We run long-stay garages next to airports, and too much of the floor goes on lanes and door room. I need a driverless parking robot: it picks up a car left in a drop-off bay, carries it to its place and sets it down again. Nothing may be fitted to the car, and nobody sits in it. We'd build about 20 robots a year for our own sites and maintain them ourselves.

Cars weigh up to 3,000 kg and are up to 5 m long, with wheelbases from 1.9 to 3.2 m and tyres 600 to 750 mm across. Low ones leave only 90 mm between car and floor. The drop-off bays are 7 m long and open along one long side. The robot has to fit within that length with a car on board. Our narrowest lanes are 3.5 m wide and meet at right angles with no room for a turning circle. Headroom is 2.2 m. The floors are smooth, level concrete, indoors, sometimes damp from wet cars. Some are suspended slabs, so keep the robot itself under 3 tonnes.

It should drive at 2.5 m/s with a car on board, stop within 3 m from that speed, and work 16 hours between charges. The docks supply 48 V DC. Customers with luggage walk about near the bays, so it has to meet ISO 3691-4 for driverless trucks. If the power goes, a lifted car must stay where it is.

The designer's answer:

**What the cars ask for**

The hard case is a 3,000 kg car with 60% of its weight on one axle: 0.6 × 29.4 kN = 17.6 kN. The wheelbase varies by 1.3 m, only 90 mm is free under the car, and lanes meet at right angles. The robot must therefore adapt its length, stay very low under the car, and drive both endways and sideways.

**Beside the car, not under it**

A flat carrier that drives under the car would need wheels, motors and lift within about 80 mm, with 3 tonnes on top. I put the machinery outside. A spine stands beside the car, an arm passes each end, and four forks reach under from the side. The U stays open, so the robot drives up sideways. Short claws at each wheel would bend less, but they need a second frame along the far side, which closes the U.

A fixed frame would have to suit the longest car, and both lifts would still need long slides for the wheelbase. Instead, two mirrored halves telescope on a 400 × 200 × 8 steel tube, giving 4,000 to 5,500 mm between the arms. The lifts move with the halves. At the short end the two lift carriages stand 40 mm apart.

The car bends the tube with at most 17.6 kN × 1.23 m = 21.7 kN m, about 33 MPa. One 400 W servo turns a right-hand and a left-hand 25 × 5 ball screw, so the halves stay symmetrical. At 83 mm/s per half, 4 kN in all takes 332 W.

**Taking a car by its tyres**

Two forks close on each axle's tyres and lift them. Each fork carries 8.8 kN, centred 1.09 m from its heel: 9.6 kN m. The blade is a welded box, 40 mm deep at its tip and 63 mm at the heel. Its 15 mm webs are S690, the rest S355; they turn up into ribs on the shank through a 120 mm radius.

Closing under a 600 mm tyre starts at about 41 degrees, so each fork pushes 8.8 × tan 41° = 7.6 kN before friction. On a plain bar with friction of 0.5 this would be about 21 kN, beyond the drive's 12 kN peak. The tyre strips therefore carry acetal rollers, eight to a strip. Each fork has a Tr30 × 6 spindle and a braked 750 W servo rated at 6.6 kN, so the first moment of closing uses its peak range.

Fork, carriage and body together give an estimated 38 mm at the far tyre. Lowered, the tip has only 35 mm under it. So the lowered forks close until they touch, the lifts rise 50 mm, the forks close fully, and the lifts rise the other 50 mm.

**Lifting and holding**

Each lift raises 17.6 kN of car and about 4 kN of carriage and forks. A 40 × 10 ball screw does this at 25 mm/s: 21.6 kN × 0.025 m/s = 540 W, from a 1 kW servo. Hydraulics would add hoses and a power pack. The servo's spring brake holds the load without power.

The car hangs 1.46 m in front of the lift screw, which puts 17.6 kN × 1.46 m = 25.7 kN m into the guides. With blocks 320 mm apart in height on two rails, that is 40 kN a block, hence size 45 rails. The forks run on size 35 roller guides.

**Four steered wheels, two of them driven**

Each wheel steers through 360 degrees, so the robot changes direction on the spot. Mecanum wheels would also do that, but they put these loads on small rollers. The driven wheels sit at the corners where the arms meet the spine, next to the batteries. Each arm tip has two free tyres, 270 mm over both, inside an arm 300 mm wide.

A tip pair is estimated to carry 17 kN and a driven wheel 13 kN; each tyre is rated at 2,200 kg. Turning a tip pair at standstill is the harder case. It needs roughly 0.6 × 17 kN × 0.09 m / 4 = 230 N m, a little over the steering drive's rated 210 N m and well within its peak of 600.

The 4.5 kW traction motor stands still on the steering axis and drives down through the slewing bearing, so steering twists no cable. After the 20:1 gearbox, 230 N m gives 1.4 kN at each tyre. At the tips the steering servo stands out above the arm, so a pod covers it.

**Frames, covers and how they are made**

At 20 robots a year, castings this large don't repay their patterns. Frames, carriages and forks are laser-cut plate and sawn section in S355, with the fork webs in S690, welded, then milled where rails and bearings sit, because welding pulls the plates out of true. Rail strips carry 5 mm of stock, and what remains beside the seat becomes the rail's shoulder.

At the arm's root, 17 kN × 1.83 m = 31 kN m. The two 4 mm side plates alone, both taken as 660 mm high, would see some 53 MPa, and about a quarter more beside the rear hatch's opening; the top and floor plates close the box for torsion.

Most covers are flat or folded 5052 sheet. Side panels, pods and hoods have compound shapes and are vacuum formed in ABS. Nose caps and scanner housings are powder-printed PA12, which needs no tooling.

**Power, leads and people nearby**

Each half has a 48 V, 200 Ah battery: 19.2 kWh together. A 1.5 kW charger stands over each battery, on the body's top. Leads cross between the halves in two energy chains and hang in loops to the lifts.

Six safety scanners watch the noses, arm roots and rear corners, with 4 m protective fields. With four stop buttons they act through a safety controller separate from the motion control. Two more scanners measure position, one of them on a mast.

**Assembly and service**

Rails and length drive go on the beam first. Each half gets its wheels, then its lift carriage from above. The forks are already on the carriage by then, screwed on from the front at the bench once their guide blocks are on the rails. Batteries, chargers and equipment trays go in from behind, and each finished half slides onto the beam's end. Cables and covers follow. In service the batteries, chargers and trays come out the same way, behind screwed covers.

**Check against the brief**

- **Payload, 3,000 kg:** to be tested. The fork webs' knees are estimated at 260 MPa while closing. S355 would leave 355 / 260 = 1.4, too little under a car. To keep the forks low, the webs are S690, for 690 / 260 = 2.7. This is still the thinnest margin, and their welds must be checked for fatigue.
- **Length 5 m, wheelbase 1.9 to 3.2 m:** the wheelbases are met, the length only in part. The lifts are 1,840 to 3,340 mm apart, and each closed pair can shift about 100 mm. Missed for long tails: an axle can stand at most about 1,180 mm from the arm, and near the floor the tip wheels take 55 mm of that as they turn. Each arm must stand farther from its lift, by what the longest tail asks; the bay leaves 7.00 − 6.21 = 0.79 m for both, but corners then need more room.
- **Tyres 600 to 750 mm:** met in diameter; the lowered forks touch such tyres when 460 to 510 mm apart, and open to 2 × 545 = 1,090 mm. Cars wider than 1,877 mm over their tyres overhang the rollers. This stays open: the buyer must say how wide his cars are, and wider ones need longer roller strips.
- **90 mm under the car:** met up to about 145 mm from the heel, where the webs turn up past 90 mm; the lowered rollers reach 76 mm. The heel then clears the floor by only 12 mm.
- **Bay 7 m:** met; 6.21 m fully extended with the tip wheels turning. To be checked again once the arms stand farther out.
- **Lane 3.5 m, meeting at right angles:** a straight lane is met, at 3.08 m wide; the corner is missed. Halfway round it, with a 5 m car, the robot needs 3.08 + 5.64 / 2 = 5.9 m across the corner, which offers 3.5 × √2 = 4.95 m. Lanes that meet must be at least 4.2 m wide, and up to (3.08 + 7.00 / 2) / √2 = 4.7 m if the arms move out as far as the bay allows, or the robot must stay in one lane. This is the price of machinery beside the car. No cheap change to the robot cures it: can the buyer give up parking places to widen the corners?
- **Headroom 2.2 m:** met by the robot, at 1.88 m. A lifted car stands about 0.15 m higher than on the floor, so it may be up to 2.0 m tall.
- **Mass under 3 t:** estimated at 2.4 t, perhaps a tenth more; to be weighed.
- **2.5 m/s:** met; motor speed and gearing allow 3.0 m/s, and the driven tyres' 2 × 1.4 = 2.8 kN exceeds a rolling resistance of about 0.02 × 5.4 × 9.81 = 1.1 kN.
- **Stop within 3 m:** to be tested on a dry floor, missed on a damp one. Two 40 N m brakes give 2 × 40 × 20 / 0.165 = 9.7 kN, so 5.4 t stops in 1.7 m plus reaction time. Only the driven wheels brake, and they need friction of about 0.4, which a damp floor may not give. The tip wheels must brake too: over all wheels, 9.7 kN needs only 9.7 / (5.4 × 9.81) = 0.18. Their brakes need room in the narrow arms, and leads that can twist with the steering; both have still to be worked out.
- **16 hours:** to be tested; an average of 900 W would take 14.4 of 19.2 kWh.
- **48 V docks:** met. A 48 V lithium battery needs more than 48 V to fill, so charging contacts alone would leave it part empty. In each half a 1.5 kW charger between contacts and battery raises and controls the docks' voltage. It fills an empty battery in about 9.6 / 1.5 = 6.4 hours, and 16 hours of work leave 8 in the day. At 90% efficiency the two draw 3.0 / 0.9 = 3.3 kW from the dock.
- **Car held without power:** to be tested. Lifts and forks have spring brakes. A lift's needs at least 21.6 kN × 0.010 m / 2π / 20 = 1.7 N m at the motor, and holds 4. A fork's needs 7.6 kN × 0.006 m / 2π / 8 = 0.9 N m, even without friction in its spindle, and holds 2.
- **ISO 3691-4:** missed without gates. A 3.5 m lane leaves (3.50 − 3.08) / 2 = 0.21 m on each side, and a 7 m bay at most (7.00 − 6.21) / 2 = 0.40 m at each end of the extended robot, where a person needs 0.5 m not to be crushed. Interlocked gates must keep people out of such lanes, and out of a bay while the robot is in it. Where they stand and how they stop the robot has to be worked out with the buyer; the rest of the standard is to be tested.

The wheels have no springs and the beam is stiff in torsion, so an uneven floor shifts load between wheels. That needs a trial on each site's floor.

The model that follows has no tip brakes yet, and its arms still stand too near the lifts for long tails. I won't release it before both are cured, the fork webs' welds are checked, and the cars' width, the corners and the gates are settled.

design.py (build123d, millimetres) builds the pieces and their assembly, and ends with product, the parts list, where each made piece names the folder of its shop programs. Its other words: bodies: what moves as one, the first standing still; joins: how the copies of a body hold; joints: a tree, each at 0 in the pose drawn; stops: copies that meet at the end of a range; couples: gears, screws, belts and cables; rolls: how it runs on the floor; cables: drawn only; order: each copy with the way it comes from, and how far; show: about six seconds of the product at work; along: threaded on before the wire is fixed; carries: the load of its use; yearly: how many are made in a year; spec: the ratings, loads, sizes and flows of such a product; drives: what moves each axis; tools: tool points with their payload. Part 1 of 5:

FILE: design.py
"""A side-loading car parking robot: two mirrored halves on a telescoping beam, two lifts, four forks, four steered wheels."""

import functools
import math
from contextlib import contextmanager

from build123d import *


# A half is laid out from its arm's inner face: x outward, y from the noses to the spine, z from the floor.

# ---------------------------------------------------------------- axes
GAP, GAP_MIN, GAP_MAX = 4800, 4000, 5500  # between the arms
LIFT = 100  # stroke; the lifts stand at the top
FORK_MIN, FORK_MAX = 45, 545  # from a carriage's middle to a fork's tyre side
FORK_AT = {("right", "outer"): 58, ("right", "inner"): 236, ("left", "outer"): 240, ("left", "inner"): 54}

# ---------------------------------------------------------------- arm and covers
ARM_W, SKIN, PLATE = 300, 2, 4
KINK, ROOT = (150, 505), (2228, 865)  # y, z of the ends of the arm's sloping top
SLOPE = math.atan2(ROOT[1] - KINK[1], ROOT[0] - KINK[0])
TOP = ROOT[1]
FRAME_DROP = SKIN + PLATE  # the frame's top under the covers
NOSE_TIP, NOSE_CORNER, NOSE_FLAT = (-195, 360), -150, 164
NOSE_SLOPE = math.atan2(KINK[1] - NOSE_TIP[1], KINK[0] - NOSE_TIP[0])
NOSE_LIP, NOSE_CHIN, NOSE_FOOT, NOSE_BACK = (-238, 255), (-165, 268), (-80, 130), -100
SEAM = 281
ARCH, ARCH_R = (400, 140), 225
SKIRT = [(1750, 135), (1935, 165), (1935, 232, 8), (2055, 232, 8), (2055, 175), (2420, 222)]
SKIRT_FRONT, CORNER_LOW = 100, 222
COVER_HEM = [(600, 193), (2441, 315), (2540, 321)]
COVER_SCREWS = [(687, 493), (1258, 596), (1810, 699), (2283, 538)]
INNER_SCREWS = [(700, 160), (700, 520), (1450, 170), (1450, 660), (2180, 250), (2180, 790)]
CHEEK_SCREWS, ARCH_SCREW = [(-30, 170), (100, 205), (145, 200), (180, 240), (260, 340), (0, 385)], (312, 365)
TRIM_R, TRIM_T, TRIM_ANGLES = (222, 235), 10, (-10, 55)  # the black edge behind the tip wheel
CAP_SCREWS = [(-125, 290), (-125, 350)]
KEY_SLOT = (525, 400)
HATCHES = {"Front hatch": ((850, 550), 195, 115, (35, 8)), "Rear hatch": ((2105, 755), 285, 160, (75, 0))}  # middle, length, height, knob
HATCH_LAP, HATCH_TILT, KNOB_NECK, KNOB_STUD = 15, 1.5, 6, 12  # over the plate's window; degrees to unhook it
PANEL = [(540, 331), (617, 391), (2093, 634), (2164, 613), (2441, 317), (633, 201), (603, 275)]
PANEL_RECESS = [(1050, 275), (1075, 378), (2080, 535), (2235, 352)]
PANEL_H, PANEL_DIP, PANEL_WALL = 20, 8, 2.8
PANEL_BOSSES = [(800, 320), (1450, 480), (2200, 470), (2320, 352)]
POD_W, POD_L, POD_TOP_W, POD_WALL = 284, 629, 200, 2.9
POD_FRONT, POD_REAR = (143, 154), (500, 101)  # the top's edges, along and above the slope
POD_STOP = 465
POD_WINDOWS = {"Front pod light": [(105, 14), (145, 14), (187, 88), (157, 88)], "Middle pod light": [(172, 14), (245, 14), (280, 80), (213, 86)], "Rear pod light": [(270, 14), (440, 14), (445, 58), (305, 77)]}
POD_BEZEL = [(84, 4), (456, 4), (458, 67), (305, 88), (150, 100)]
LIGHT_T, FORM_SKIRT, GLUE = 2, 15, 0.15
CORNER_T, CORNER_R, CORNER_END, CORNER_FOOT, LINER_START = 10, 100, -10, 325, 2545
CHEVRON = [(2465, TOP), (2330, 716), (2512, 364), (2445, CORNER_FOOT)]
RECESS, RECESS_END = [(2610, 760), (2585, 700), (2600, 522)], 130
LAMP_Y, LAMP_Z, LAMP_H = 2640, 700, 45
CORNER_SCREWS, LINER_SCREW = [(30, 370), (30, 600), (30, 820), (150, 820)], (2630, 560)
LID_STOP, LID_SWITCH = (215, 2470), (85, 2370)
LID_SCREWS = [(18, 2255), (280, 2255), (18, 2750), (240, 2740)]
HOOD_L, HOOD_R, HOOD_LIP = 620, 25, [(2205, TOP), (2160, 830), (2160, 800), (2188, 770)]
HOOD_SCREWS = [(-20, 2260), (-20, 2500), (-270, 2560), (-270, 2750)]
HOOD_SEAM, HOOD_LID_SCREWS = -298, [(-309, y) for y in (2260, 2500, 2750)]  # the hood comes off without its scanner
HUMP_X, HUMP_Y, HUMP_L, HUMP_W, HUMP_H, HUMP_WALL = -470, 2488, 300, 560, 75, 3.2
HOUSING_AT, HOUSING_W, HOUSING_H, HOUSING_FRONT, HOUSING_BACK, PRINT_WALL = (-175, 2340), 200, 170, -110, 140, 4
HOUSING_SCANNER, HOUSING_SCREWS = -48, [(x, y) for x in (-111, 111) for y in (-90, 120)]
HOUSING_PANE = [(-78, 35), (10, 45), (10, 95), (-78, 143)]
MAST_AT, MAST_W, MAST_H, MAST_T, MAST_FOOT_T, MAST_TOP_T = (-105, 2650), 115, 770, 3, 6, 10
MAST_FRONT, MAST_BACK = [(-115, MAST_FOOT_T), (-55, 130), (-95, MAST_H)], [(115, MAST_FOOT_T), (35, MAST_H)]
MAST_SCREWS, MAST_HEAD_Y, MAST_HEAD_H, MAST_SCANNER = [(x, y) for x in (-75, 75) for y in (-100, 100)], (-210, 40), 200, -150
MAST_HEAD_SCREWS, MAST_WAY, MAST_WAY_AT = (-180, 10), 40, (0, 60)
SCANNER, SCANNER_HEAD, SCANNER_HEAD_H, SCANNER_SCREWS, SCANNER_DROP = 100, 80, 50, 41, 80
SCANNER_PLUGS = [(-10, -35), (10, -35)]  # on its back: supply with switching outputs, and Ethernet
BRACKET_L, BRACKET_T, BRACKET_SCREWS, DISC_D, DISC_T = 140, 3, [(0, -61), (0, 61)], 60, 8
NOSE_SCANNER, SIDE_SCANNER, NOSE_SHELF = -130, (238, 1995), 235
REAR_SCANNER, REAR_SCANNER_WAY, REAR_NOTCH = (90, 2770), (30, 2710), (-15, 165)
REAR_FOOT, REAR_NOTCH_R = -70, 55  # the rear wall's leg between battery and scanner takes the floor's shear
GUARD_D, GUARD_DROP = 150, 112

# ---------------------------------------------------------------- body
BODY_L, FRONT, BACK, WALL = 1850, 2230, 2778, 5
MID_WALL = 2370  # closes the cell that takes a lift's 27 kN m to the arm; the bays lie behind it
FLOOR, BOX_TOP, PAD_T, PAD_PLATE, STRIP_T, REAR_LIP = 110, 544, 16, 20, 20, 16
STOCK = 5  # on a seat that is milled after welding; what stays of it is the shoulder
ROOF = TOP - FRAME_DROP
BAY_END = -110
GUSSET_T, GUSSET_L = 8, 160  # it carries the arm's inner plate on under the main deck
ARM_BULKHEAD, ARM_FLOOR = 640, (115, 262)  # the floor's underside at the bulkhead and at the root
TRUNK = (2650, 2766, 474, 534)  # the cable way through the body: y, y, z, z
ARM_HOLES = {260: (980, 380), 320: (1400, 420), 380: (1880, 480)}  # in the inner plate, for hands and weight
ARM_WAY, WAY_R = (215, 285, 470, 545), 8  # and through the arm: x, x, z, z
LOFT_WAY, SCANNER_WAY = (2715, 692), 30  # and out of the corner toward the hood
BAYS = {"battery": (-570, -160), "drives": (-970, -605), "controls": (-1555, -1190), "end": (-1820, -1615)}
BAY_R = (20, 40)  # an opening's corners, at its sill and at its head
BAY_Z, LOFTS, LOFT_Z = (FLOOR + PLATE, 520), [(-1790, -1270), (-1200, -680), (-560, -70)], (595, 810)
REAR_SCREWS = [(x, z) for x in (-1820, -1235, -650) for z in (570, 835)] + [(-1597, 150), (-1080, 150)]
DOOR_SCREWS = [(-590, 150), (-590, 570), (-590, 835), (-40, 835), (-40, 570), (-60, 350)]
BATTERY, BATTERY_X, BATTERY_TERMINALS = (390, 324, 340), -365, {"plus": (60, 200), "minus": (-60, 200), "data": (130, 200)}
RUNNER_L, RUNNER_W, RUNNER_T, RUNNER_LIP, RUNNER_PLAY, RUNNER_SCREWS = 380, 32, 6, (8, 16), 0.5, (-160, 0, 160)
CLAMP_L, CLAMP_LEG, CLAMP_HOLE, CLAMP_SCREWS = 300, 50, 32, (-120, 120)
CHARGER_AT, CHARGER_SCREWS = (-790, 2690), [(x, y) for x in (-85, 85) for y in (-25, 55)]
CHARGER, CHARGER_SEAT, CHARGER_WAY = (240, 100, 90), (-370, 2700), (-790, 2730)  # it stands on the body's top, over the battery; its leads come up behind the beam's trough
TRAY_W, TRAY_H, TRAY_T, TRAY_FOOT, TRAY_Y = 356, 350, 4, 150, 2603
TRAY_LIFT = 10  # once its foot is clear of the posts, a tray is lifted over its opening's round corners
TRAY_SCREW_X, TRAY_SCREW_HEIGHTS, TRAY_POST_W, TRAY_POST_FOOT = 170, (178, 335), 42, 12
CHAIN_WAY, BUSH_D = (-1700, 2735), 56

# ---------------------------------------------------------------- beam and length drive
BEAM_L, BEAM_W, BEAM_H, BEAM_WALL, BEAM_Y, BEAM_Z = 3960, 400, 200, 8, 2400, 640
BEAM_R = 2.5 * BEAM_WALL
BEAM_RAIL_L, BEAM_RAIL_AT, BEAM_RAIL_Y, BEAM_STRIP = 1930, 1010, 120, (25, 45)  # the strip, each side of its rail's middle
PADS, PAD_L = (-890, -1772), 140
LENGTH_DROP, LENGTH_D, LENGTH_LEAD = 40, 25, 5
BUFFER_D, BUFFER_L = 20, 20
NUT_PLATE_T, NUT_PLATE_SCREWS = 25, [(y, z) for y in (-48, 48) for z in (-105, -75)]
SCREW_BLOCK, SCREW_BLOCK_HOLES, SCREW_BLOCK_BUFFER, SCREW_SINK, SEAT_T = (112, 60, 40), 45, 35, (14, 10), 12
SEAT, SEAT_GROOVE, BEARING_COVER, COVER_BOLTS = (50, 170), (40.04, 3), (80, 48, 6), [(x, y) for x in (-30, 30) for y in (-14, 14)]
LENGTH_FROM = GAP_MIN / 2 - BODY_L - NUT_PLATE_T - BUFFER_L  # the thread's ends, from the beam's middle
LENGTH_TO = GAP_MAX / 2 - BODY_L + BUFFER_L
LENGTH_MOTOR_SCREWS = [(x, y) for x in (-48, 48) for y in (-22, 22)]
TROUGH_L, TROUGH_W, TROUGH_Z, TROUGH_AT = 1300, 110, 650, (-760, 760)  # the length motor's lead drops between the two
TROUGH_SCREWS, TROUGH_TIES = [(x, 65) for x in (-600, 0, 600)], [(x, y) for x in (-550, -300, 300, 550) for y in (16, 92)]
CHAIN_W, CHAIN_H, CHAIN_R, CHAIN_L, CHAIN_AT = 93, 35, 75, 1000, -1630  # the energy chains, from each trough's middle to this place on a half
CHAIN_END_L, CHAIN_END_T, CHAIN_SCREWS = 60, 4, [(0, -25), (0, 25)]

# Profile rails to ISO 12090, size 35 for roller blocks and size 45 for ball blocks: rail width, height, hole pitch, screw, counterbore and its depth; block height, width, flange, length, holes along and across, their screw
RAIL = {35: (34, 30, 40, 8, 14, 12), 45: (45, 38, 105, 12, 20, 17)}
BLOCK = {35: (48, 100, 18, 142, 62, 82, 10), 45: (60, 120, 22, 139, 80, 100, 10)}

# ---------------------------------------------------------------- lift
LIFT_X, LIFT_SPAN, LIFT_RAIL_L, LIFT_RAIL_Z, LIFT_STRIP_W = -1080, 1000, 570, 340, 60
POCKET, POCKET_END, POCKET_R, SHELF_Z, SHELF_T = 170, 2410, 30, 280, 20
LIFT_Y, LIFT_D, LIFT_LEAD, OVERTRAVEL, COLLAR_D, COLLAR_T = 2310, 40, 10, 5, 60, 8
LIFT_BLOCK, LIFT_BLOCK_H, LIFT_BOLTS = 125, 60, 50
CHEEK_X, CHEEK_T, CHEEK_END, TONGUE_T, LIFT_NUT_L = 58, 12, 2400, 20, 79  # the nut's length under its flange
TONGUE_Z = SHELF_Z + SHELF_T + OVERTRAVEL + LIFT + LIFT_NUT_L - TONGUE_T  # on an overrun downward the nut's end meets the shelf
CHEEK_Z = (SHELF_Z + SHELF_T + BUFFER_L + LIFT, BOX_TOP - BUFFER_L)
LIFT_NUT_SCREWS = [(39 * math.sin(math.radians(a)), 39 * math.cos(math.radians(a))) for a in (15, 45, 135, 165, 195, 225, 315, 345)]
STOP_BAR_Y, STOP_BAR_SCREWS, LIFT_SWITCH = 2388, 100, (CHEEK_X, 2390)
TUBE_L, TUBE_W, TUBE_H, TUBE_WALL, TUBE_Z = 1720, 100, 80, 8, (230, 550)
UPRIGHT_T, CENTRE_SEAT, FORK_RAIL_L, FORK_STRIP_T, FORK_STRIP = 20, (120, 2), 1700, 15, (20, 25)
UPRIGHT_Y = FRONT - STRIP_T - BLOCK[45][0]  # the uprights' rear face
TUBE_Y = UPRIGHT_Y - UPRIGHT_T - TUBE_W  # the tubes' front face
FORK_RAIL_Y = TUBE_Y - FORK_STRIP_T
APRON, APRON_L, APRON_SCREWS = [(2150, 630), (1935, 630), (1870, 583), (1870, 380)], 1800, (-780, -260, 260, 780)
FORK_WAY = (290, 500)  # where a fork's cable leaves the body
LEAD_Y, CLIPS, CLIP_AXIS, CLIP_SCREW, CLIP_T = 2084, (-540, -230, 230, 540), 8.3, 14.5, 1.6  # and how it hangs under the upper tube
SWITCH_IN, SWITCH_OUT = 33, 19  # a reference switch, each side of its lock nut; its face stays 7 behind the buffer's

# ---------------------------------------------------------------- forks
FORK_TIP, FORK_TOP, FORK_UNDER, FORK_W = -150, 175, (135, 112), (140, 290)  # underside and width at tip and heel
FORK_WEB, FORK_FLANGE, SHANK_T, SHANK_TOP, RIB = 15, 6, 20, 600, (105, 22)  # RIB: depth at the blade and at the top
KNEE_R = 120  # where a web turns from the blade into the rib
SHANK_Y = FORK_RAIL_Y - BLOCK[35][0] - SHANK_T  # the shank's front face
FORK_L = SHANK_Y - FORK_TIP
FORK_TAPER, FORK_RISE = math.atan2(FORK_W[1] - FORK_W[0], FORK_L), math.atan2(FORK_UNDER[0] - FORK_UNDER[1], FORK_L)
FORK_SLOT, FORK_SLOT_PITCH, FORK_SLOTS, FORK_BLOCKS = (40, 14), 90, 21, (60, 230)
STRIP, STRIP_AT, STRIP_BACK, STRIP_DROP = (520, 34, 36), (160, 1550), 8, 2  # under the fork's top
ROLLERS, ROLLER_D, ROLLER_L, ROLLER_PITCH, ROLLER_AXLE, ROLLER_EDGE, ROLLER_PLAY = 8, 30, 53, 62, 12, 12, (0.2, 1)  # a strip's segments turn
TOUCH = 88
SPINDLE_Y, SPINDLE_Z, SPINDLE_D, SPINDLE_LEAD = 2075, 390, 30, 6
NUT_BLOCK_L, NUT_BLOCK_H, NUT_BLOCK_SCREWS, STOP_OFFSET = 50, 112, [(e, z) for e in (26, 40) for z in (-40, 40)], 44
BULKHEAD_AT, BULKHEAD_T = FORK_MAX + NUT_BLOCK_L + BUFFER_L, 20
FORK_BLOCK, FORK_BLOCK_H, FORK_BOLTS, FORK_SWITCH = 90, 50, 36, (2012, SPINDLE_Z - STOP_OFFSET)
CENTRE_HALF, CENTRE_FRONT, CENTRE_SCREWS = FORK_MIN - BUFFER_L, 30, 40

# ---------------------------------------------------------------- wheels and steering
TYRE_D, TYRE_W, RIM_D, TWIN = 330, 90, 230, 90  # TWIN: a tip tyre's middle from the steering axis
WEB, WHEEL_PILOT, WHEEL_PCD = (-2, 10), 82, 110
AXLE_Z = TYRE_D / 2
TIP, MAIN = (ARM_W / 2, ARCH[0]), (110, 2500)
TIP_TABLE, MAIN_TABLE = 360, 410  # the slewing bearings' undersides
SLEW_BORE, SLEW_RACE, SLEW_D, SLEW_H, SLEW_INNER, SLEW_OUTER = 115, 178, 240, 28, 139, 217
DECK_T, DECK_BORE, DECK_RECESS, SLEW_SEAT, TABLE_D, TABLE_T, TABLE_BORE, SPIGOT = 20, 196, SLEW_D + 0.15, 3, 164, 16, 60, 4
MODULE, GEAR_TEETH, PINION_TEETH, GEAR_H, GEAR_FACE, GEAR_RECESS, BACKLASH = 2.5, 72, 24, 49, 25, 12, 0.15
PINION_H, PINION_HUB, PINION_BORE, PINION_SINK, GEAR_BORE, GUARD_WALL = GEAR_FACE + 2, (45, 39), 25, (32, 4), 107, 3
PINION_Y = MODULE * (GEAR_TEETH + PINION_TEETH) / 2
PILLAR_D, PILLAR_H, PILLARS, MOTOR_PLATE_T = 20, 38, [(-62, -120), (62, -120), (-80, 120), (80, 120)], 12
DOWELS, DOWEL_D, DOWEL_L, DOWEL_GRIP, STEER_PILOT, TRACTION_PILOT = [(-84, 96), (84, 96)], 10, 60, 12, 60, 110
COUPLING_D, COUPLING_HUB, COUPLING_GAP, COUPLING_Z = 55, 30, 18, 10  # above the turntable's face
GEAR_CASE = [(way * x, y, r) for way in (1, -1) for x, y, r in [(76, -135, 15), (99, -20, 60), (96, 132, 15), (50, 172, 15)][::way]]
STEER_BOLTS, TRACTION_BOLTS, POST_SCREWS = 35, 61, [(x, y) for x in (-17, 17) for y in (-40, 40)]
POST_W, POST_L, POST_FOOT, AXLE_D, JOURNAL, AXLE_NUT, AXLE_RELIEF = 60, 110, 45, 50, 40, 35, 32.6
HUB_FROM, HUB_TO, HUB_SEAT, HUB_BEARINGS, HUB_FLANGE, HUB_FLANGE_T = 33, 112, 68, (42, 81), 140, 14
TAPER_W, SHIM_T, TRACTION_L, BRAKE_D, BRAKE_L, LAYSHAFT = 19, 1, 220, 150, 55, -80
LEAD_IN, GRIP = 0.5, 0.04  # GRIP: the interference of a P7 seat
SPINDLE_SEAT, SPINDLE_WAY, SPINDLE_BEARING, FLOAT = 42, 36, 12, 2  # H7; a 6004 floats so far each way in it
THRUST_SEAT, THRUST_WAY, THRUST_BEARING = 47, 39, 20.6  # H7, for a 3204

# ---------------------------------------------------------------- controls: width, height, depth, and the place on the tray
SERVO, SERVOS_AT = (40, 130, 100), [(x, 260) for x in range(-125, 126, 50)]
DRIVE_UNITS = {"Traction controller": ((160, 130, 60), (-96, 95)), "Main contactor": ((50, 80, 60), (14, 95)), "Distributor": ((90, 130, 55), (89, 95)), "Main fuse": ((36, 120, 35), (158, 95))}
SWITCH, SWITCH_AT = (50, 110, 60), {"right": (125, 275), "left": (-17, 100)}
SUPPLY_UNITS = {"Converter": ((200, 100, 60), (-50, 270)), "Radio": ((60, 110, 40), (115, 270)), "Loudspeaker": ((110, 110, 55), (-105, 100)), "Network switch": (SWITCH, SWITCH_AT["left"]),
                "Remote terminal box": ((60, 130, 35), (45, 100)), "Safety terminal box": ((60, 130, 35), (115, 100))}
CONTROL_UNITS = {"Cabinet PC": ((235, 110, 65), (-35, 275)), "Network switch": (SWITCH, SWITCH_AT["right"]), "Fuse block": ((90, 50, 45), (-115, 46))}
DIN_Y, DIN_L, DIN_H, DIN_SCREWS = 140, 320, 100, (-152, 152)
DIN_UNITS = {"Embedded PC": (100, 92, [-92]), "Bus coupler": (44, 68, [-15]), "Bus terminal": (12, 68, [13, 25, 37]), "Bus junction": (24, 68, [55]), "Safety controller": (68, 100, [107])}  # width, depth, places
CARD, CARD_AT, CARD_T, CARD_HOLES, CARD_STAND = (160, 64), (20, 48), 1.6, [(x, y) for x in (-75, 0, 75) for y in (-27, 27)], 10
CARD_PLUGS, CARD_RIBBONS, CARD_SUPPLY = [(x, 17) for x in range(-52, 61, 16)], [(x, -15) for x in (-16, 19, 54)], (-60, -17)
CARD_PORTS = ["nose light", "pod lamp", "corner lamp", "top scanner", "lift switch", "outer switch", "inner switch", "beacon"]
SAFE_SOCKETS = "nose, side", "rear, pod stop", "lid stop, link", "coil, stop out"
SOCKETS = {  # each unit's sockets and terminals, row by row from the top
    "Servo controller": ("bus in", "bus out", "stop in", "stop out", "motor", "supply"),
    "Traction controller": ("bus out, stop out, motor, bus in", "encoder, brake, 24 V, stop in", "plus, minus"),
    "Main contactor": ("in, coil", "out"),
    "Main fuse": ("in", "out"),
    "Charger": ("dock plus, dock minus, battery plus, battery minus", "service"),
    "Distributor": ("servo 0, servo 1, servo 2, servo 3", "servo 4, live, servo 5, converter", "bus out, switched, bus in, battery", "minus, service, charge plus, charge minus"),
    "Converter": ("other half, drives, Radio, supply, second supply", "Loudspeaker, Remote terminal box, Safety terminal box, Network switch"),
    "Fuse block": ("Cabinet PC, Embedded PC, Bus coupler, Safety controller", "supply, Network switch, drives, card"),
    "Radio": ("antenna", "supply", "network"),
    "Loudspeaker": ("supply", "network"),
    "Network switch": ("top, other half", "nose, side", "rear, port 1", "port 2, port 3", "supply"),
    "Remote terminal box": ("bus in, bus out", "top scanner, beacon", "nose light, pod lamp", "corner lamp, lift switch", "outer switch, inner switch", "supply"),
    "Safety terminal box": (*SAFE_SOCKETS, "supply"),
    "Safety controller": (*SAFE_SOCKETS, "supply, network"),
    "Cabinet PC": ("screen, keyboard, service, network, spare", "supply, watch, serial, bus, storage"),
    "Embedded PC": ("watch, screen, service", "supply, serial, spare"),
    "Bus coupler": ("bus in", "supply"),
    "Bus terminal": ("test", "ribbon"),
    "Bus junction": ("bus out", "other half"),
}

CLEAR = {3: 3.4, 4: 4.5, 5: 5.5, 6: 6.6, 8: 9, 10: 11, 12: 13.5}  # ISO 273; a hole at the screw's own size is tapped
KEYS, KEY_PLAY = {14: (5, 2), 20: (6, 2.5), 24: (8, 3), 25: (8, 3)}, 0.3  # DIN 6885: width, and height above the shaft
WELD_NUT = {6: (8, 11, 5), 8: (10.5, 14, 6.5)}  # DIN 929: hole in the plate, across flats, height
SUNK_HEAD, SUNK = {5: (11.2, 3), 8: (17.92, 5)}, 0.5  # ISO 10642: head and key; how far a head lies under the face
PITCH = {3: 0.5, 4: 0.7, 5: 0.8, 6: 1, 8: 1.25, 10: 1.5, 12: 1.75}

STEEL, ALU_SHEET, ALU = "structural steel S355", "aluminium 5052-H32", "aluminium 6061-T6"
WEB_STEEL = "structural steel S690QL"  # for the forks' webs
DARK, GREY, WHITE, FORK_GREY, BLUE = "#1f2630 paint", "#80838b paint", "#eef0f4 paint", "#45464b paint", "#1565ff plastic"
LOW = (Align.CENTER, Align.CENTER, Align.MIN)


# ---------------------------------------------------------------- drawing aids
def arm_top(y):
    return KINK[1] + (y - KINK[0]) * math.tan(SLOPE)


def nose_top(y):
    return KINK[1] + (y - KINK[0]) * math.tan(NOSE_SLOPE)


def grid(xs, ys):
    return [(x, y) for x in xs for y in ys]


def square(half):
    return grid((-half, half), (-half, half))


def ring(count, diameter, start=15):
    return [(diameter / 2 * math.cos(a := math.radians(start + 360 * k / count)), diameter / 2 * math.sin(a)) for k in range(count)]


def shifted(points, by):
    return [(x + by[0], y + by[1]) for x, y in points]


def rail_holes(size, length):
    count = int((length - 30) // RAIL[size][2]) + 1
    return [((k - (count - 1) / 2) * RAIL[size][2], 0) for k in range(count)]


def block_holes(size):
    along, across = BLOCK[size][4:6]
    return grid((-along / 2, along / 2), (-across / 2, across / 2))


def level(z, x=0, y=0):
    return Plane((x, y, z), (1, 0, 0), (0, 0, 1))


def under(z, x=0, y=0):
    return Plane((x, y, z), (-1, 0, 0), (0, 0, -1))


def side(x, y=0, z=0, way=1):
    return Plane((x, y, z), (0, way, 0), (way, 0, 0))


def wall(y, x=0, z=0, way=-1):
    return Plane((x, y, z), (-way, 0, 0), (0, way, 0))


def sloped(angle, x, y, z):
    return Plane((x, y, z), (1, 0, 0), (0, -math.sin(angle), math.cos(angle)))


def on(plane, x=0, y=0, z=0, turn=0):
    return Plane(plane.location * Pos(x, y, z) * Rot(0, 0, turn))


def contour(points):
    """A face inside these corners; a third number rounds its corner."""
    if sum(a[0] * b[1] - b[0] * a[1] for a, b in zip(points, points[1:] + points[:1])) < 0:
        points = points[::-1]
    corners = []
    for before, here, after in zip(points[-1:] + points, points, points[1:] + points[:1]):
        p = Vector(*here[:2])
        a, b = (Vector(*before[:2]) - p).normalized(), (Vector(*after[:2]) - p).normalized()
        half, r = math.radians(a.get_angle(b)) / 2, here[2] if len(here) > 2 else 0
        corners.append([p + a * (r / math.tan(half)), p + (a + b).normalized() * (r / math.sin(half) - r), p + b * (r / math.tan(half))] if r else [p])
    edges = []
    for here, after in zip(corners, corners[1:] + corners[:1]):
        edges += [Edge.make_three_point_arc(*here)] if len(here) > 1 else []
        edges += [Edge.make_line(here[-1], after[0])] if (here[-1] - after[0]).length > 1e-6 else []
    return Face(Wire(edges))


def beside(points, by, closed=False):
    """The corners of a line that runs so far to the left of this one."""
    out, count = [], len(points)
    for k, (x, y, *_) in enumerate(points):
        legs = [(points[i % count], points[(i + 1) % count]) for i in (k - 1, k) if closed or 0 <= i < count - 1]
        a, b = (Vector(p[1] - q[1], q[0] - p[0]).normalized() for p, q in (legs[0], legs[-1]))
        step = (a + b) * (by / (1 + a.dot(b)))
        out.append((x + step.X, y + step.Y))
    return out


def outline(points, mode=Mode.ADD):
    add(contour(list(points)), mode=mode)


def folded(points, thickness, radius):
    """The section of a bent sheet that lies to the left of these corners."""
    lefts = [(b[0] - a[0]) * (c[1] - b[1]) > (b[1] - a[1]) * (c[0] - b[0]) for a, b, c in zip(points, points[1:], points[2:])]
    near = [0, *(radius + thickness * left for left in lefts), 0]
    far = [0, *(radius + thickness * (not left) for left in lefts), 0]
    outline([(*p, r) for p, r in zip(points, near)] + [(*p, r) for p, r in zip(beside(points, thickness), far)][::-1])


def patch(x0, x1, y0, y1, radius=0, mode=Mode.ADD):
    outline([(x0, y0, radius), (x1, y0, radius), (x1, y1, radius), (x0, y1, radius)], mode)


def window(x0, x1, y0, y1, radius=15):
    patch(x0, x1, y0, y1, radius, Mode.SUBTRACT)


def holes(diameter, points):
    with Locations(*points):
        Circle(diameter / 2, mode=Mode.SUBTRACT)


def drill(face, diameter, points, depth):
    """Holes that go so deep into a face."""
    with Locations(*(on(face, x, y, -depth) for x, y in points)):
        Cylinder(diameter / 2, depth, align=LOW, mode=Mode.SUBTRACT)


def seat_bore(face, diameter, depth):
    """A bore with a lead-in, for a bearing or an axle."""
    drill(face, diameter, [(0, 0)], depth)
    with Locations(on(face, z=-LEAD_IN)):
        Cone(diameter / 2, diameter / 2 + LEAD_IN, LEAD_IN, align=LOW, mode=Mode.SUBTRACT)


def block(x0, x1, y0, y1, z0, z1, radius=0, mode=Mode.ADD):
    extrude(contour([(x0, y0, radius), (x1, y0, radius), (x1, y1, radius), (x0, y1, radius)]).moved(Pos(0, 0, z0)), z1 - z0, dir=(0, 0, 1), mode=mode)


def countersink(face, d, points, depth):
    """Holes for ISO 10642 screws, whose heads lie just under the face."""
    head = SUNK_HEAD[d][0] + 2 * SUNK
    drill(face, CLEAR[d], points, depth)
    with Locations(*(on(face, x, y, (CLEAR[d] - head) / 2) for x, y in points)):
        Cone(CLEAR[d] / 2, head / 2, (head - CLEAR[d]) / 2, align=LOW, mode=Mode.SUBTRACT)


def barrel(diameter, z0, z1, at=(0, 0), mode=Mode.ADD):
    with Locations((*at, z0)):
        Cylinder(diameter / 2, z1 - z0, align=LOW, mode=mode)


def turned(profile):
    """A body of revolution about z, from its diameters and heights."""
    revolve(Plane.XZ * contour([(d / 2, *rest) for d, *rest in profile]), Axis.Z)


def keyed(diameter, z0, z1, mode=Mode.ADD):
    """A shaft end with its DIN 6885 key toward +y, or the bore that takes it."""
    width, rise = KEYS[diameter]
    barrel(diameter, z0, z1, mode=mode)
    block(-width / 2, width / 2, 0, diameter / 2 + rise + KEY_PLAY * (mode == Mode.SUBTRACT), z0, z1, mode=mode)


def sector(radii, angles):
    """A part of a ring, between two radii and two angles."""
    polar = lambda r, a: Vector(r, 0).rotate(Axis.Z, a)
    arcs = [Edge.make_three_point_arc(*(polar(r, a) for a in (angles[0], sum(angles) / 2, angles[1]))) for r in radii]
    add(Face(Wire([*arcs, *(Edge.make_line(*(polar(r, a) for r in radii)) for a in angles)])))


def facet(a, b, c):
    """The plane through three corners, its outside toward one who sees them run anticlockwise."""
    a, b, c = Vector(a), Vector(b), Vector(c)
    return Plane(a, b - a, (b - a).cross(c - a))


def both_sides(*planes):
    return [*planes, *(Plane((-p.origin.X, p.origin.Y, p.origin.Z), z_dir=(-p.z_dir.X, p.z_dir.Y, p.z_dir.Z)) for p in planes)]


def faceted(planes, inset, base, radius=0):
    """The body inside these planes, each moved in by the inset, down to z = base; its other edges are rounded."""
    with BuildPart() as body:
        block(-1000, 1000, -1000, 1000, base, 1500)
        for plane in planes:
            split(bisect_by=plane.offset(-inset), keep=Keep.BOTTOM)
        if radius:
            fillet([e for e in body.edges() if e.center().Z > base + 0.01], radius)
    return body.part


def teeth(count):
    """The outline of an involute spur gear, 20 degrees, with a tooth on +x."""
    pitch, pressure = MODULE * count / 2, math.radians(20)
    base, root, tip = pitch * math.cos(pressure), pitch - 1.25 * MODULE, pitch + MODULE
    involute = lambda r: math.tan(a := math.acos(min(base / r, 1))) - a
    half = lambda r: (math.pi * MODULE / 2 - BACKLASH) / (2 * pitch) + involute(pitch) - involute(r)
    polar = lambda r, a: Vector(r * math.cos(a), r * math.sin(a))
    radii, edges = [max(base, root) + (tip - max(base, root)) * f for f in (0, 0.45, 1)], []
    for k in range(count):
        mid, step = 2 * math.pi * k / count, 2 * math.pi / count
        rise, fall = [polar(r, mid - half(r)) for r in radii], [polar(r, mid + half(r)) for r in radii[::-1]]
        feet = [polar(root, mid + way * half(root)) for way in (-1, 1)]
        edges += [Edge.make_line(feet[0], rise[0])] if base > root else []
        edges += [Edge.make_three_point_arc(*rise), Edge.make_three_point_arc(rise[2], polar(tip, mid), fall[0]), Edge.make_three_point_arc(*fall)]
        edges += [Edge.make_line(fall[2], feet[1])] if base > root else []
        edges.append(Edge.make_three_point_arc(feet[1], polar(root, mid + step / 2), polar(root, mid + step - half(root))))
    add(Face(Wire(edges)))


# ---------------------------------------------------------------- the list of pieces
PIECES, MAKERS, MIRRORS = {}, {}, {}  # MIRRORS: the axis of a piece along which it is its own mirror image


def listed(name, entry, mirror_axis):
    def keep(maker):
        PIECES[name], MAKERS[name], MIRRORS[name] = entry, functools.cache(maker), mirror_axis
        return MAKERS[name]
    return keep


def made(name, material=STEEL, finish=DARK, mirror_axis="z"):
    return listed(name, {"folder": name.lower().replace(" ", "_"), "material": material, "finish": finish}, mirror_axis)


def bought(name, sold_as, grams, finish, material="steel", threads=(), mirror_axis="x"):
    return listed(name, {"bought": sold_as, "material": material, "finish": finish, "grams": grams, **({"threads": list(threads)} if threads else {})}, mirror_axis)


def thread(d, start, end, male=False, pitch=None):
    return {"male": male, "d": d, "pitch": pitch or PITCH[d], "from": list(start), "to": list(end)}


def tapped(d, points, z0, z1):
    return [thread(d, (x, y, z0), (x, y, z1)) for x, y in points]


# ================================================================ frame: body, corner and arm, one MAG weldment a half
# The seats of rails, guide blocks and bearings are welded in with stock, then milled, bored and drilled in one clamping of the weldment
IN_FRONT, IN_BACK, IN_FLOOR, IN_TOP = FRONT + WALL, BACK - PLATE, FLOOR + PLATE, BOX_TOP - PLATE
IN_LEFT, IN_RIGHT, IN_END = SKIN + PLATE, ARM_W - SKIN - PLATE, WALL - BODY_L
BAND_LEG = 20
BAND_Y, BAND_X = BACK + SKIN - CORNER_R - BAND_LEG, ARM_W - CORNER_R - BAND_LEG  # where the rolled corner begins
MAIN_DECK, TIP_DECK = MAIN_TABLE + SLEW_H - SLEW_SEAT, TIP_TABLE + SLEW_H - SLEW_SEAT
FLOOR_SLOPE = math.atan2(ARM_FLOOR[1] - ARM_FLOOR[0], FRONT - ARM_BULKHEAD - PLATE)
SIDE_SCANNER_AT = (SIDE_SCANNER[0] - ARM_W / 2, (SIDE_SCANNER[1] - ARM_BULKHEAD - PLATE) / math.cos(FLOOR_SLOPE))  # on the arm's floor
SCANNER_WAY_AT = (SIDE_SCANNER_AT[0], SIDE_SCANNER_AT[1] + 115)
FORK_WAYS = grid((LIFT_X - FORK_WAY[0], LIFT_X + FORK_WAY[0]), [FORK_WAY[1]])
HOUSING_WAY = (HOUSING_AT[0], HOUSING_AT[1] + 70)
POCKET_SIDE, RAIL_WEB = POCKET / 2 + PLATE, LIFT_SPAN / 2 - PLATE / 2  # the cross walls' faces, from a lift's middle
TRAYS, TRAY_BAY = {bay: LIFT_X + way * (POCKET_SIDE + RAIL_WEB) / 2 for bay, way in (("drives", 1), ("controls", -1))}, RAIL_WEB - POCKET_SIDE
TRAY_SCREWS = grid((-TRAY_SCREW_X, TRAY_SCREW_X), TRAY_SCREW_HEIGHTS)
BATTERY_Y, BATTERY_BACK = MID_WALL + PLATE + BATTERY[1] / 2, MID_WALL + PLATE + BATTERY[1]  # the mid wall is its stop
RUNNER_X, RUNNER_Y = BATTERY[0] / 2 + RUNNER_PLAY, IN_BACK - PLATE - RUNNER_L / 2  # a runner's lip, from the battery's middle
CLAMP_NUTS = shifted(grid(CLAMP_SCREWS, [CLAMP_HOLE]), (BATTERY_X, BATTERY_BACK))
SHELF_TOP = NOSE_SHELF + PLATE
CHAIN_Y, CHAIN_LOW = BEAM_Y + BEAM_W / 2 + TROUGH_W / 2, TROUGH_Z + SKIN + CHAIN_H / 2
CHAIN_HIGH = CHAIN_LOW + 2 * CHAIN_R


def hatch_place(name):
    return Location(HATCHES[name][0], math.degrees(SLOPE))


def knob_at(name):
    return tuple((hatch_place(name) * Pos(*HATCHES[name][3])).position)[:2]


def arm_profile(corner):
    """An arm's side plate from the nose to its root, and on round the given corners."""
    reach = ARCH_R + 3
    outline([(-60, ARCH[1], 8), (ARCH[0] + reach, ARCH[1]), (ARCH[0] + reach, SKIRT_FRONT), *corner, (ROOT[0], ROOF), (KINK[0], KINK[1] - FRAME_DROP), (-60, nose_top(-60) - FRAME_DROP, 8)])
    holes(2 * reach, [ARCH])
    holes(4, CHEEK_SCREWS)


@made("Arm outer plate")
def make_arm_outer_plate():
    with BuildPart() as plate:
        with BuildSketch():
            arm_profile([*SKIRT, (BAND_Y, CORNER_LOW), (BAND_Y, ROOF)])
            for name, (_, length, height, knob) in HATCHES.items():
                with Locations(hatch_place(name)):
                    window(HATCH_LAP - length / 2, knob[0] - 20, HATCH_LAP - height / 2, height / 2 - HATCH_LAP)
            holes(WELD_NUT[8][0], COVER_SCREWS)
            holes(WELD_NUT[6][0], [knob_at(name) for name in HATCHES])
            holes(20, PANEL_BOSSES)
            holes(4, [LINER_SCREW, ARCH_SCREW])
        extrude(amount=PLATE / 2, both=True)
    return plate.part


@made("Arm inner plate")
def make_arm_inner_plate():
    with BuildPart() as plate:
        with BuildSketch():
            arm_profile([(IN_FRONT, FLOOR), (IN_FRONT, MAIN_DECK + DECK_T), (IN_BACK, MAIN_DECK + DECK_T), (IN_BACK, ROOF)])
            window(*TRUNK, WAY_R)
            holes(BUSH_D, [LOFT_WAY])
            for diameter, at in ARM_HOLES.items():
                holes(diameter, [at])
            holes(4, INNER_SCREWS)
        extrude(amount=PLATE / 2, both=True)
    return plate.part


@made("Arm floor")
def make_arm_floor():
    with BuildPart() as plate:
        with BuildSketch():
            patch(IN_LEFT - ARM_W / 2, IN_RIGHT - ARM_W / 2, 0.5, (FRONT - ARM_BULKHEAD - PLATE) / math.cos(FLOOR_SLOPE))
            holes(WELD_NUT[6][0], shifted(BRACKET_SCREWS, SIDE_SCANNER_AT))
            holes(SCANNER_WAY, [SCANNER_WAY_AT])
        extrude(amount=PLATE / 2, both=True)
    return plate.part


@made("Arm top")
def make_arm_top():
    with BuildPart() as plate:
        with BuildSketch():
            patch(IN_LEFT - ARM_W / 2, IN_RIGHT - ARM_W / 2, 0, (FRONT - ARM_BULKHEAD - PLATE - PLATE * math.sin(SLOPE)) / math.cos(SLOPE))  # it butts on the root bulkhead
            holes(190, grid([0], range(200, 1401, 300)))  # the loom is laid through these
        extrude(amount=PLATE / 2, both=True)
    return plate.part


@made("Arm bulkhead")
def make_arm_bulkhead():
    with BuildPart() as plate:
        with BuildSketch():
            patch(IN_LEFT, IN_RIGHT, FLOOR, arm_top(ARM_BULKHEAD) - FRAME_DROP)
            window(*ARM_WAY, WAY_R)
        extrude(amount=PLATE / 2, both=True)
    return plate.part


@made("Root bulkhead")
def make_root_bulkhead():
    with BuildPart() as plate:
        with BuildSketch():
            patch(IN_LEFT, IN_RIGHT, CORNER_LOW, ROOF)
            window(*ARM_WAY, WAY_R)
        extrude(amount=WALL / 2, both=True)
    return plate.part


@made("Nose shelf")
def make_nose_shelf():
    with BuildPart() as plate:
        with BuildSketch():
            half, front = IN_RIGHT - ARM_W / 2, NOSE_SCANNER - BRACKET_L / 2 - 3
            outline([(-half, 0), (-half, -90), (-50, front, 10), (50, front, 10), (half, -90), (half, 0)])
            holes(WELD_NUT[6][0], shifted(BRACKET_SCREWS, (0, NOSE_SCANNER)))
        extrude(amount=PLATE / 2, both=True)
    return plate.part


@made("Rear scanner shelf")
def make_rear_scanner_shelf():
    with BuildPart() as plate:
        with BuildSketch():
            RectangleRounded(SCANNER + 30, BRACKET_L + 6, 10)
            holes(WELD_NUT[6][0], BRACKET_SCREWS)
        extrude(amount=PLATE / 2, both=True)
    return plate.part


def turntable_seat():
    """About the steering axis, from a deck's underside: the recess that centres the slewing ring, and the dowels that tie the motor plate to it."""
    drill(under(0), DECK_BORE, [(0, 0)], DECK_T)
    seat_bore(under(0), DECK_RECESS, SLEW_SEAT)
    drill(level(DECK_T), 8, ring(12, SLEW_OUTER) + PILLARS, DECK_T)
    drill(level(DECK_T), DOWEL_D, DOWELS, DECK_T)


@made("Tip deck", mirror_axis="x")
def make_tip_deck():
    with BuildPart() as plate:
        block(IN_LEFT - TIP[0], IN_RIGHT - TIP[0], -145, ARM_BULKHEAD - TIP[1], 0, DECK_T)
        turntable_seat()
    return plate.part


@made("Main deck", mirror_axis="x")
def make_main_deck():
    with BuildPart() as plate:
        with BuildSketch(level(0, -MAIN[0], -MAIN[1])):
            outline([(BAY_END, IN_FRONT), (IN_RIGHT, IN_FRONT), (IN_RIGHT, IN_BACK, CORNER_R - SKIN - PLATE), (BAY_END, IN_BACK)])
            holes(SCANNER_WAY, [REAR_SCANNER_WAY])
        extrude(amount=DECK_T)
        turntable_seat()
    return plate.part


@made("Main deck left", mirror_axis="x")
def make_main_deck_left():
    return mirror(make_main_deck(), Plane.YZ)


@made("Deck gusset")
def make_deck_gusset():
    with BuildPart() as plate:
        with BuildSketch():
            outline([(IN_FRONT, FLOOR), (IN_FRONT + 10, FLOOR), (IN_FRONT + GUSSET_L, MAIN_DECK), (IN_FRONT, MAIN_DECK)])
        extrude(amount=GUSSET_T / 2, both=True)
    return plate.part


@made("Corner band")
def make_corner_band():
    with BuildPart() as band:
        with BuildSketch():
            folded([(ARM_W - SKIN, BAND_Y), (ARM_W - SKIN, BACK), (BAND_X, BACK)], PLATE, CORNER_R - SKIN - PLATE)
        extrude(amount=(MAIN_DECK + DECK_T - CORNER_LOW) / 2, both=True)
    return band.part


@made("Body floor")
def make_body_floor():
    with BuildPart() as plate:
        with BuildSketch():
            patch(IN_END, BAY_END, IN_FRONT, IN_BACK)
            window(LIFT_X - 70, LIFT_X + 70, IN_FRONT + 6, 2640, 6)
            holes(5, shifted(grid((RUNNER_W / 2 - RUNNER_X, RUNNER_X - RUNNER_W / 2), RUNNER_SCREWS), (BATTERY_X, RUNNER_Y)))
            holes(WELD_NUT[8][0], CLAMP_NUTS)
            holes(4, shifted(CHARGER_SCREWS, CHARGER_AT))
            holes(50, shifted([(0, 40)], CHARGER_AT))
        extrude(amount=PLATE / 2, both=True)
    return plate.part


@made("Body top")
def make_body_top():
    with BuildPart() as plate:
        with BuildSketch():
            patch(IN_END, SKIN, IN_FRONT, IN_BACK)
            window(LIFT_X - POCKET / 2, LIFT_X + POCKET / 2, FRONT - POCKET_R, POCKET_END, POCKET_R)
            holes(WELD_NUT[6][0], grid((LIFT_X - STOP_BAR_SCREWS, LIFT_X + STOP_BAR_SCREWS), [STOP_BAR_Y]))
            holes(BUSH_D, [CHAIN_WAY, CHARGER_WAY])
            holes(4, ears(CHARGER, CHARGER_SEAT))
        extrude(amount=PLATE / 2, both=True)
    return plate.part


@made("Front wall")
def make_front_wall():
    with BuildPart() as plate:
        with BuildSketch():
            patch(-BODY_L, SKIN, FLOOR, BOX_TOP)
            window(LIFT_X - POCKET / 2, LIFT_X + POCKET / 2, SHELF_Z + SHELF_T, BOX_TOP + 20, 10)
            holes(BUSH_D, FORK_WAYS)
        extrude(amount=WALL / 2, both=True)
    return plate.part


@made("Rear wall")
def make_rear_wall():
    with BuildPart() as plate:
        with BuildSketch():
            outline([(-BODY_L, FLOOR - REAR_LIP), (REAR_FOOT, FLOOR - REAR_LIP, 10), (REAR_NOTCH[0], SHELF_TOP, REAR_NOTCH_R), (REAR_NOTCH[1], SHELF_TOP, 8), (REAR_NOTCH[1], CORNER_LOW), (BAND_X, CORNER_LOW), (BAND_X, ROOF), (-BODY_L, ROOF)])
            for bay in BAYS.values():
                outline([(bay[0], BAY_Z[0], BAY_R[0]), (bay[1], BAY_Z[0], BAY_R[0]), (bay[1], BAY_Z[1], BAY_R[1]), (bay[0], BAY_Z[1], BAY_R[1])], Mode.SUBTRACT)
            for loft_bay in LOFTS:
                window(*loft_bay, *LOFT_Z, 30)
            holes(4, REAR_SCREWS + DOOR_SCREWS + CORNER_SCREWS)
        extrude(amount=PLATE / 2, both=True)
    return plate.part


@made("End wall")
def make_end_wall():
    with BuildPart() as plate:
        with BuildSketch():
            patch(IN_FRONT, IN_BACK, FLOOR, BOX_TOP)
            holes(WELD_NUT[8][0], shifted(NUT_PLATE_SCREWS, (BEAM_Y, BEAM_Z - LENGTH_DROP)))
        extrude(amount=WALL / 2, both=True)
    return plate.part


@made("Diaphragm")
def make_diaphragm():
    with BuildPart() as plate:
        with BuildSketch():
            patch(IN_FRONT, IN_BACK, IN_FLOOR, IN_TOP)
            window(*TRUNK, WAY_R)
            window(2430, 2720, 170, 430, 50)
        extrude(amount=PLATE / 2, both=True)
    return plate.part


@made("Cross wall")
def make_cross_wall():
    with BuildPart() as plate:
        with BuildSketch():
            patch(IN_FRONT, IN_BACK, IN_FLOOR, IN_TOP)
            window(*TRUNK, WAY_R)
        extrude(amount=PLATE / 2, both=True)
    return plate.part


def mid_wall(x0, x1, ways=()):
    with BuildPart() as plate:
        with BuildSketch():
            patch(x0, x1, IN_FLOOR, IN_TOP)
            if ways:
                holes(BUSH_D, ways)
        extrude(amount=PLATE / 2, both=True)
    return plate.part


@made("Battery mid wall")
def make_battery_mid_wall():
    return mid_wall(LIFT_X + RAIL_WEB + PLATE, BAY_END - PLATE)


@made("Lift mid wall")
def make_lift_mid_wall():
    return mid_wall(POCKET_SIDE, RAIL_WEB, [FORK_WAY])


@made("End mid wall")
def make_end_mid_wall():
    return mid_wall(IN_END, LIFT_X - RAIL_WEB - PLATE)


@made("Pad bearer")
def make_pad_bearer():
    front, back = MID_WALL + PLATE, BEAM_Y + BEAM_RAIL_Y + BLOCK[45][1] / 2 + 10
    with BuildPart() as plate:
        with BuildSketch():
            outline([(front, IN_FLOOR), (front + 60, IN_FLOOR), (back, IN_TOP - 60), (back, IN_TOP), (front, IN_TOP)])
        extrude(amount=PLATE / 2, both=True)
    return plate.part


@made("Roof")
def make_roof():
    with BuildPart() as plate:
        with BuildSketch():
            outline([(-HOOD_L, FRONT), (IN_RIGHT + 2, FRONT), (IN_RIGHT + 2, IN_BACK + 2, CORNER_R - PLATE), (-HOOD_L, IN_BACK + 2)])
            window(9, 265, 2290, 2710, 25)
            window(-560, -350, 2300, 2700, 25)
            window(HOUSING_WAY[0] - 12, HOUSING_WAY[0] + 12, HOUSING_WAY[1] - 20, HOUSING_WAY[1] + 60, 10)
            holes(MAST_WAY + 10, shifted([MAST_WAY_AT], MAST_AT))
            holes(4, LID_SCREWS + HOOD_SCREWS + HOOD_LID_SCREWS + shifted(HOUSING_SCREWS, HOUSING_AT))
            holes(WELD_NUT[8][0], shifted(MAST_SCREWS, MAST_AT))
        extrude(amount=PLATE / 2, both=True)
    return plate.part


@made("Tray post")
def make_tray_post():
    with BuildPart() as post:
        with BuildSketch():
            patch(TRAY_BAY / 2 - TRAY_POST_W, TRAY_BAY / 2, TRAY_POST_FOOT, TRAY_H)
            holes(5, grid([TRAY_SCREW_X], TRAY_SCREW_HEIGHTS))
        extrude(amount=WALL / 2, both=True)
    return post.part


@made("Chain driver")
def make_chain_driver():
    with BuildPart() as plate:
        with BuildSketch():
            reach, x, y = IN_BACK - CHAIN_Y, CHAIN_END_L / 2, CHAIN_W / 2
            outline([(-x, -y, 6), (x, -y, 6), (x, y), (x + 40, reach), (-x - 40, reach), (-x, y)])
            holes(6, CHAIN_SCREWS)
        extrude(amount=WALL / 2, both=True)
    return plate.part


PAD_SEAT = 2 * BEAM_RAIL_Y + BLOCK[45][1]  # between the shoulders


@made("Guide pad", mirror_axis="x")
def make_guide_pad():
    with BuildPart() as pad:
        with BuildSketch():
            RectangleRounded(PAD_L, PAD_SEAT + 20, 6)
            holes(10, [p for y in (-BEAM_RAIL_Y, BEAM_RAIL_Y) for p in shifted(block_holes(45), (0, y))])
        extrude(amount=PAD_PLATE)
        block(-PAD_L, PAD_L, -PAD_SEAT / 2, PAD_SEAT / 2, PAD_T, PAD_PLATE, mode=Mode.SUBTRACT)
    return pad.part


def rail_strip(size, length, thickness, near, far):
    """A flat bar with a rail's seat on z = 0 and its reference shoulder toward +y."""
    with BuildPart() as strip:
        block(-length / 2, length / 2, -near, far, -thickness, STOCK)
        block(-length / 2, length / 2, -near, RAIL[size][0] / 2, 0, STOCK, mode=Mode.SUBTRACT)
        drill(Plane.XY, RAIL[size][3], rail_holes(size, length), thickness)
    return strip.part


@made("Lift rail strip", mirror_axis="x")
def make_lift_rail_strip():
    return rail_strip(45, LIFT_RAIL_L, STRIP_T, LIFT_STRIP_W / 2, LIFT_STRIP_W / 2)

@made("Lift shelf")
def make_lift_shelf():
    with BuildPart() as shelf:
        with BuildSketch():
            patch(-POCKET / 2, POCKET / 2, IN_FRONT - LIFT_Y, POCKET_END - LIFT_Y)
            holes(58, [(0, 0)])
            holes(10, square(LIFT_BOLTS))
            holes(6, grid((-CHEEK_X, CHEEK_X), [0]))
            holes(12, shifted([LIFT_SWITCH], (0, -LIFT_Y)))
        extrude(amount=SHELF_T / 2, both=True)
    return shelf.part


@made("Stop bar", finish="zinc steel")
def make_stop_bar():
    with BuildPart() as bar:
        with BuildSketch():
            RectangleRounded(2 * STOP_BAR_SCREWS + 30, 36, 6)
            holes(CLEAR[6], grid((-STOP_BAR_SCREWS, STOP_BAR_SCREWS), [0]))
            holes(6, grid((-CHEEK_X, CHEEK_X), [0]))
        extrude(amount=CHEEK_T / 2, both=True)
    return bar.part


# ================================================================ beam and length drive
@made("Beam", finish=GREY, mirror_axis="x")
def make_beam():
    with BuildPart() as beam:
        with BuildSketch(Plane.YZ):  # EN 10219 hollow section
            RectangleRounded(BEAM_W, BEAM_H, BEAM_R)
            RectangleRounded(BEAM_W - 2 * BEAM_WALL, BEAM_H - 2 * BEAM_WALL, BEAM_R - BEAM_WALL, mode=Mode.SUBTRACT)
        extrude(amount=BEAM_L / 2, both=True)
        drill(under(-BEAM_H / 2), 5, LENGTH_MOTOR_SCREWS, BEAM_WALL)
        drill(wall(BEAM_W / 2, z=TROUGH_Z - BEAM_Z - BEAM_H / 2, way=1), 5, [p for x in TROUGH_AT for p in shifted(TROUGH_SCREWS, (x, 0))], BEAM_WALL)
    return beam.part


@made("Beam cap", finish=GREY)
def make_beam_cap():
    with BuildPart() as cap:
        with BuildSketch():
            RectangleRounded(BEAM_W - BEAM_WALL, BEAM_H - BEAM_WALL, BEAM_R - BEAM_WALL / 2)
            holes(10, [(0, 0)])  # vent
        extrude(amount=PLATE / 2, both=True)
    return cap.part


@made("Beam rail strip", finish=GREY, mirror_axis="x")
def make_beam_rail_strip():
    return rail_strip(45, BEAM_RAIL_L, STRIP_T, *BEAM_STRIP)


CHAIN_NUTS = shifted(CHAIN_SCREWS, (0, TROUGH_W / 2))


@made("Cable trough", "steel DC01", GREY, "x")
def make_cable_trough():
    with BuildPart() as trough:
        with BuildSketch(Plane.YZ):
            folded([(0, 80), (0, 0), (TROUGH_W, 0), (TROUGH_W, 40)], SKIN, SKIN)
        extrude(amount=TROUGH_L / 2, both=True)
        drill(wall(SKIN, way=1), CLEAR[5], TROUGH_SCREWS, SKIN)
        drill(level(SKIN), 8, TROUGH_TIES, SKIN)  # for the ties that hold the leads
        drill(level(SKIN), WELD_NUT[6][0], CHAIN_NUTS, SKIN)
    return trough.part


@made("Screw block seat", finish=GREY, mirror_axis="x")
def make_screw_block_seat():
    width, depth = SEAT_GROOVE  # it keys the block against the screw's thrust
    with BuildPart() as seat:
        with BuildSketch():
            Rectangle(*SEAT)
            holes(8, grid([0], (-SCREW_BLOCK_HOLES, SCREW_BLOCK_HOLES)))
        extrude(amount=SEAT_T + depth)
        block(-width / 2, width / 2, -SEAT[1], SEAT[1], SEAT_T, SEAT_T + depth, mode=Mode.SUBTRACT)
    return seat.part


def screw_block(way):
    """The thread lies toward +z."""
    width, height, length = SCREW_BLOCK
    bottom, screws = LENGTH_DROP - SEAT_T - height, grid((-SCREW_BLOCK_HOLES, SCREW_BLOCK_HOLES), [-length / 2])
    block(-width / 2, width / 2, bottom, bottom + height, -length, 0)
    drill(Plane.XY, way, [(0, 0)], length)
    drill(Plane.XY, 6, grid((-SCREW_BLOCK_BUFFER, SCREW_BLOCK_BUFFER), [0]), 13)
    drill(wall(bottom), CLEAR[8], screws, height)
    drill(wall(bottom), SCREW_SINK[0], screws, SCREW_SINK[1])


@made("Screw block", ALU, "aluminium", "x")
def make_screw_block():
    with BuildPart() as housing:
        screw_block(SPINDLE_WAY)
        seat_bore(Plane.XY, SPINDLE_SEAT, SPINDLE_BEARING + 2 * FLOAT)
    return housing.part


@made("Length thrust block", ALU, "aluminium", "x")
def make_length_thrust_block():
    with BuildPart() as housing:
        screw_block(THRUST_WAY)
        seat_bore(under(-SCREW_BLOCK[2]), THRUST_SEAT, THRUST_BEARING)
        drill(under(-SCREW_BLOCK[2]), 6, COVER_BOLTS, 14)
    return housing.part


@made("Bearing cover", finish="zinc steel")
def make_bearing_cover():
    with BuildPart() as cover:
        with BuildSketch():
            RectangleRounded(*BEARING_COVER[:2], 6)
            holes(THRUST_WAY, [(0, 0)])
            holes(CLEAR[6], COVER_BOLTS)
        extrude(amount=BEARING_COVER[2] / 2, both=True)
    return cover.part


LENGTH_NUT_SCREWS = [(25.5 * math.sin(math.radians(a)), 25.5 * math.cos(math.radians(a))) for a in (45, 135, 225, 315)]


@made("Nut plate", finish="zinc steel")
def make_nut_plate():
    with BuildPart() as plate:
        with BuildSketch():
            patch(-65, 65, -125, 38, 10)
            holes(41, [(0, 0)])
            holes(6, LENGTH_NUT_SCREWS)
            holes(CLEAR[8], NUT_PLATE_SCREWS)
        extrude(amount=NUT_PLATE_T / 2, both=True)
    return plate.part


# ================================================================ lift carriage
def carriage_tube(upper):
    with BuildPart() as tube:
        with BuildSketch(Plane.YZ):  # EN 10210 hollow section
            RectangleRounded(TUBE_W, TUBE_H, 1.5 * TUBE_WALL)
            RectangleRounded(TUBE_W - 2 * TUBE_WALL, TUBE_H - 2 * TUBE_WALL, 0.5 * TUBE_WALL, mode=Mode.SUBTRACT)
        extrude(amount=TUBE_L / 2, both=True)
        if upper:
            drill(level(TUBE_H / 2), 8, grid(APRON_SCREWS, [0]), TUBE_WALL)
            drill(under(-TUBE_H / 2), 5, grid(CLIPS, [LEAD_Y - CLIP_SCREW - TUBE_Y - TUBE_W / 2]), TUBE_WALL)
    return tube.part


@made("Upper carriage tube", mirror_axis="x")
def make_upper_carriage_tube():
    return carriage_tube(upper=True)


@made("Lower carriage tube", mirror_axis="x")
def make_lower_carriage_tube():
    return carriage_tube(upper=False)


@made("Fork rail strip", mirror_axis="x")
def make_fork_rail_strip():
    return rail_strip(35, FORK_RAIL_L, FORK_STRIP_T, *FORK_STRIP)


@made("Carriage upright", mirror_axis="x")
def make_carriage_upright():
    reach, half = (TUBE_Z[1] - TUBE_Z[0]) / 2, BLOCK[45][1] / 2
    with BuildPart() as plate:
        with BuildSketch():
            RectangleRounded(2 * reach + 120, 2 * half + 20, 6)
            holes(10, [p for x in (-reach, reach) for p in shifted(block_holes(45), (x, 0))])
        extrude(amount=UPRIGHT_T + STOCK)
        block(-2 * reach, 2 * reach, -2 * half, half, UPRIGHT_T, UPRIGHT_T + STOCK, mode=Mode.SUBTRACT)  # the blocks' seat, up to their shoulder
    return plate.part
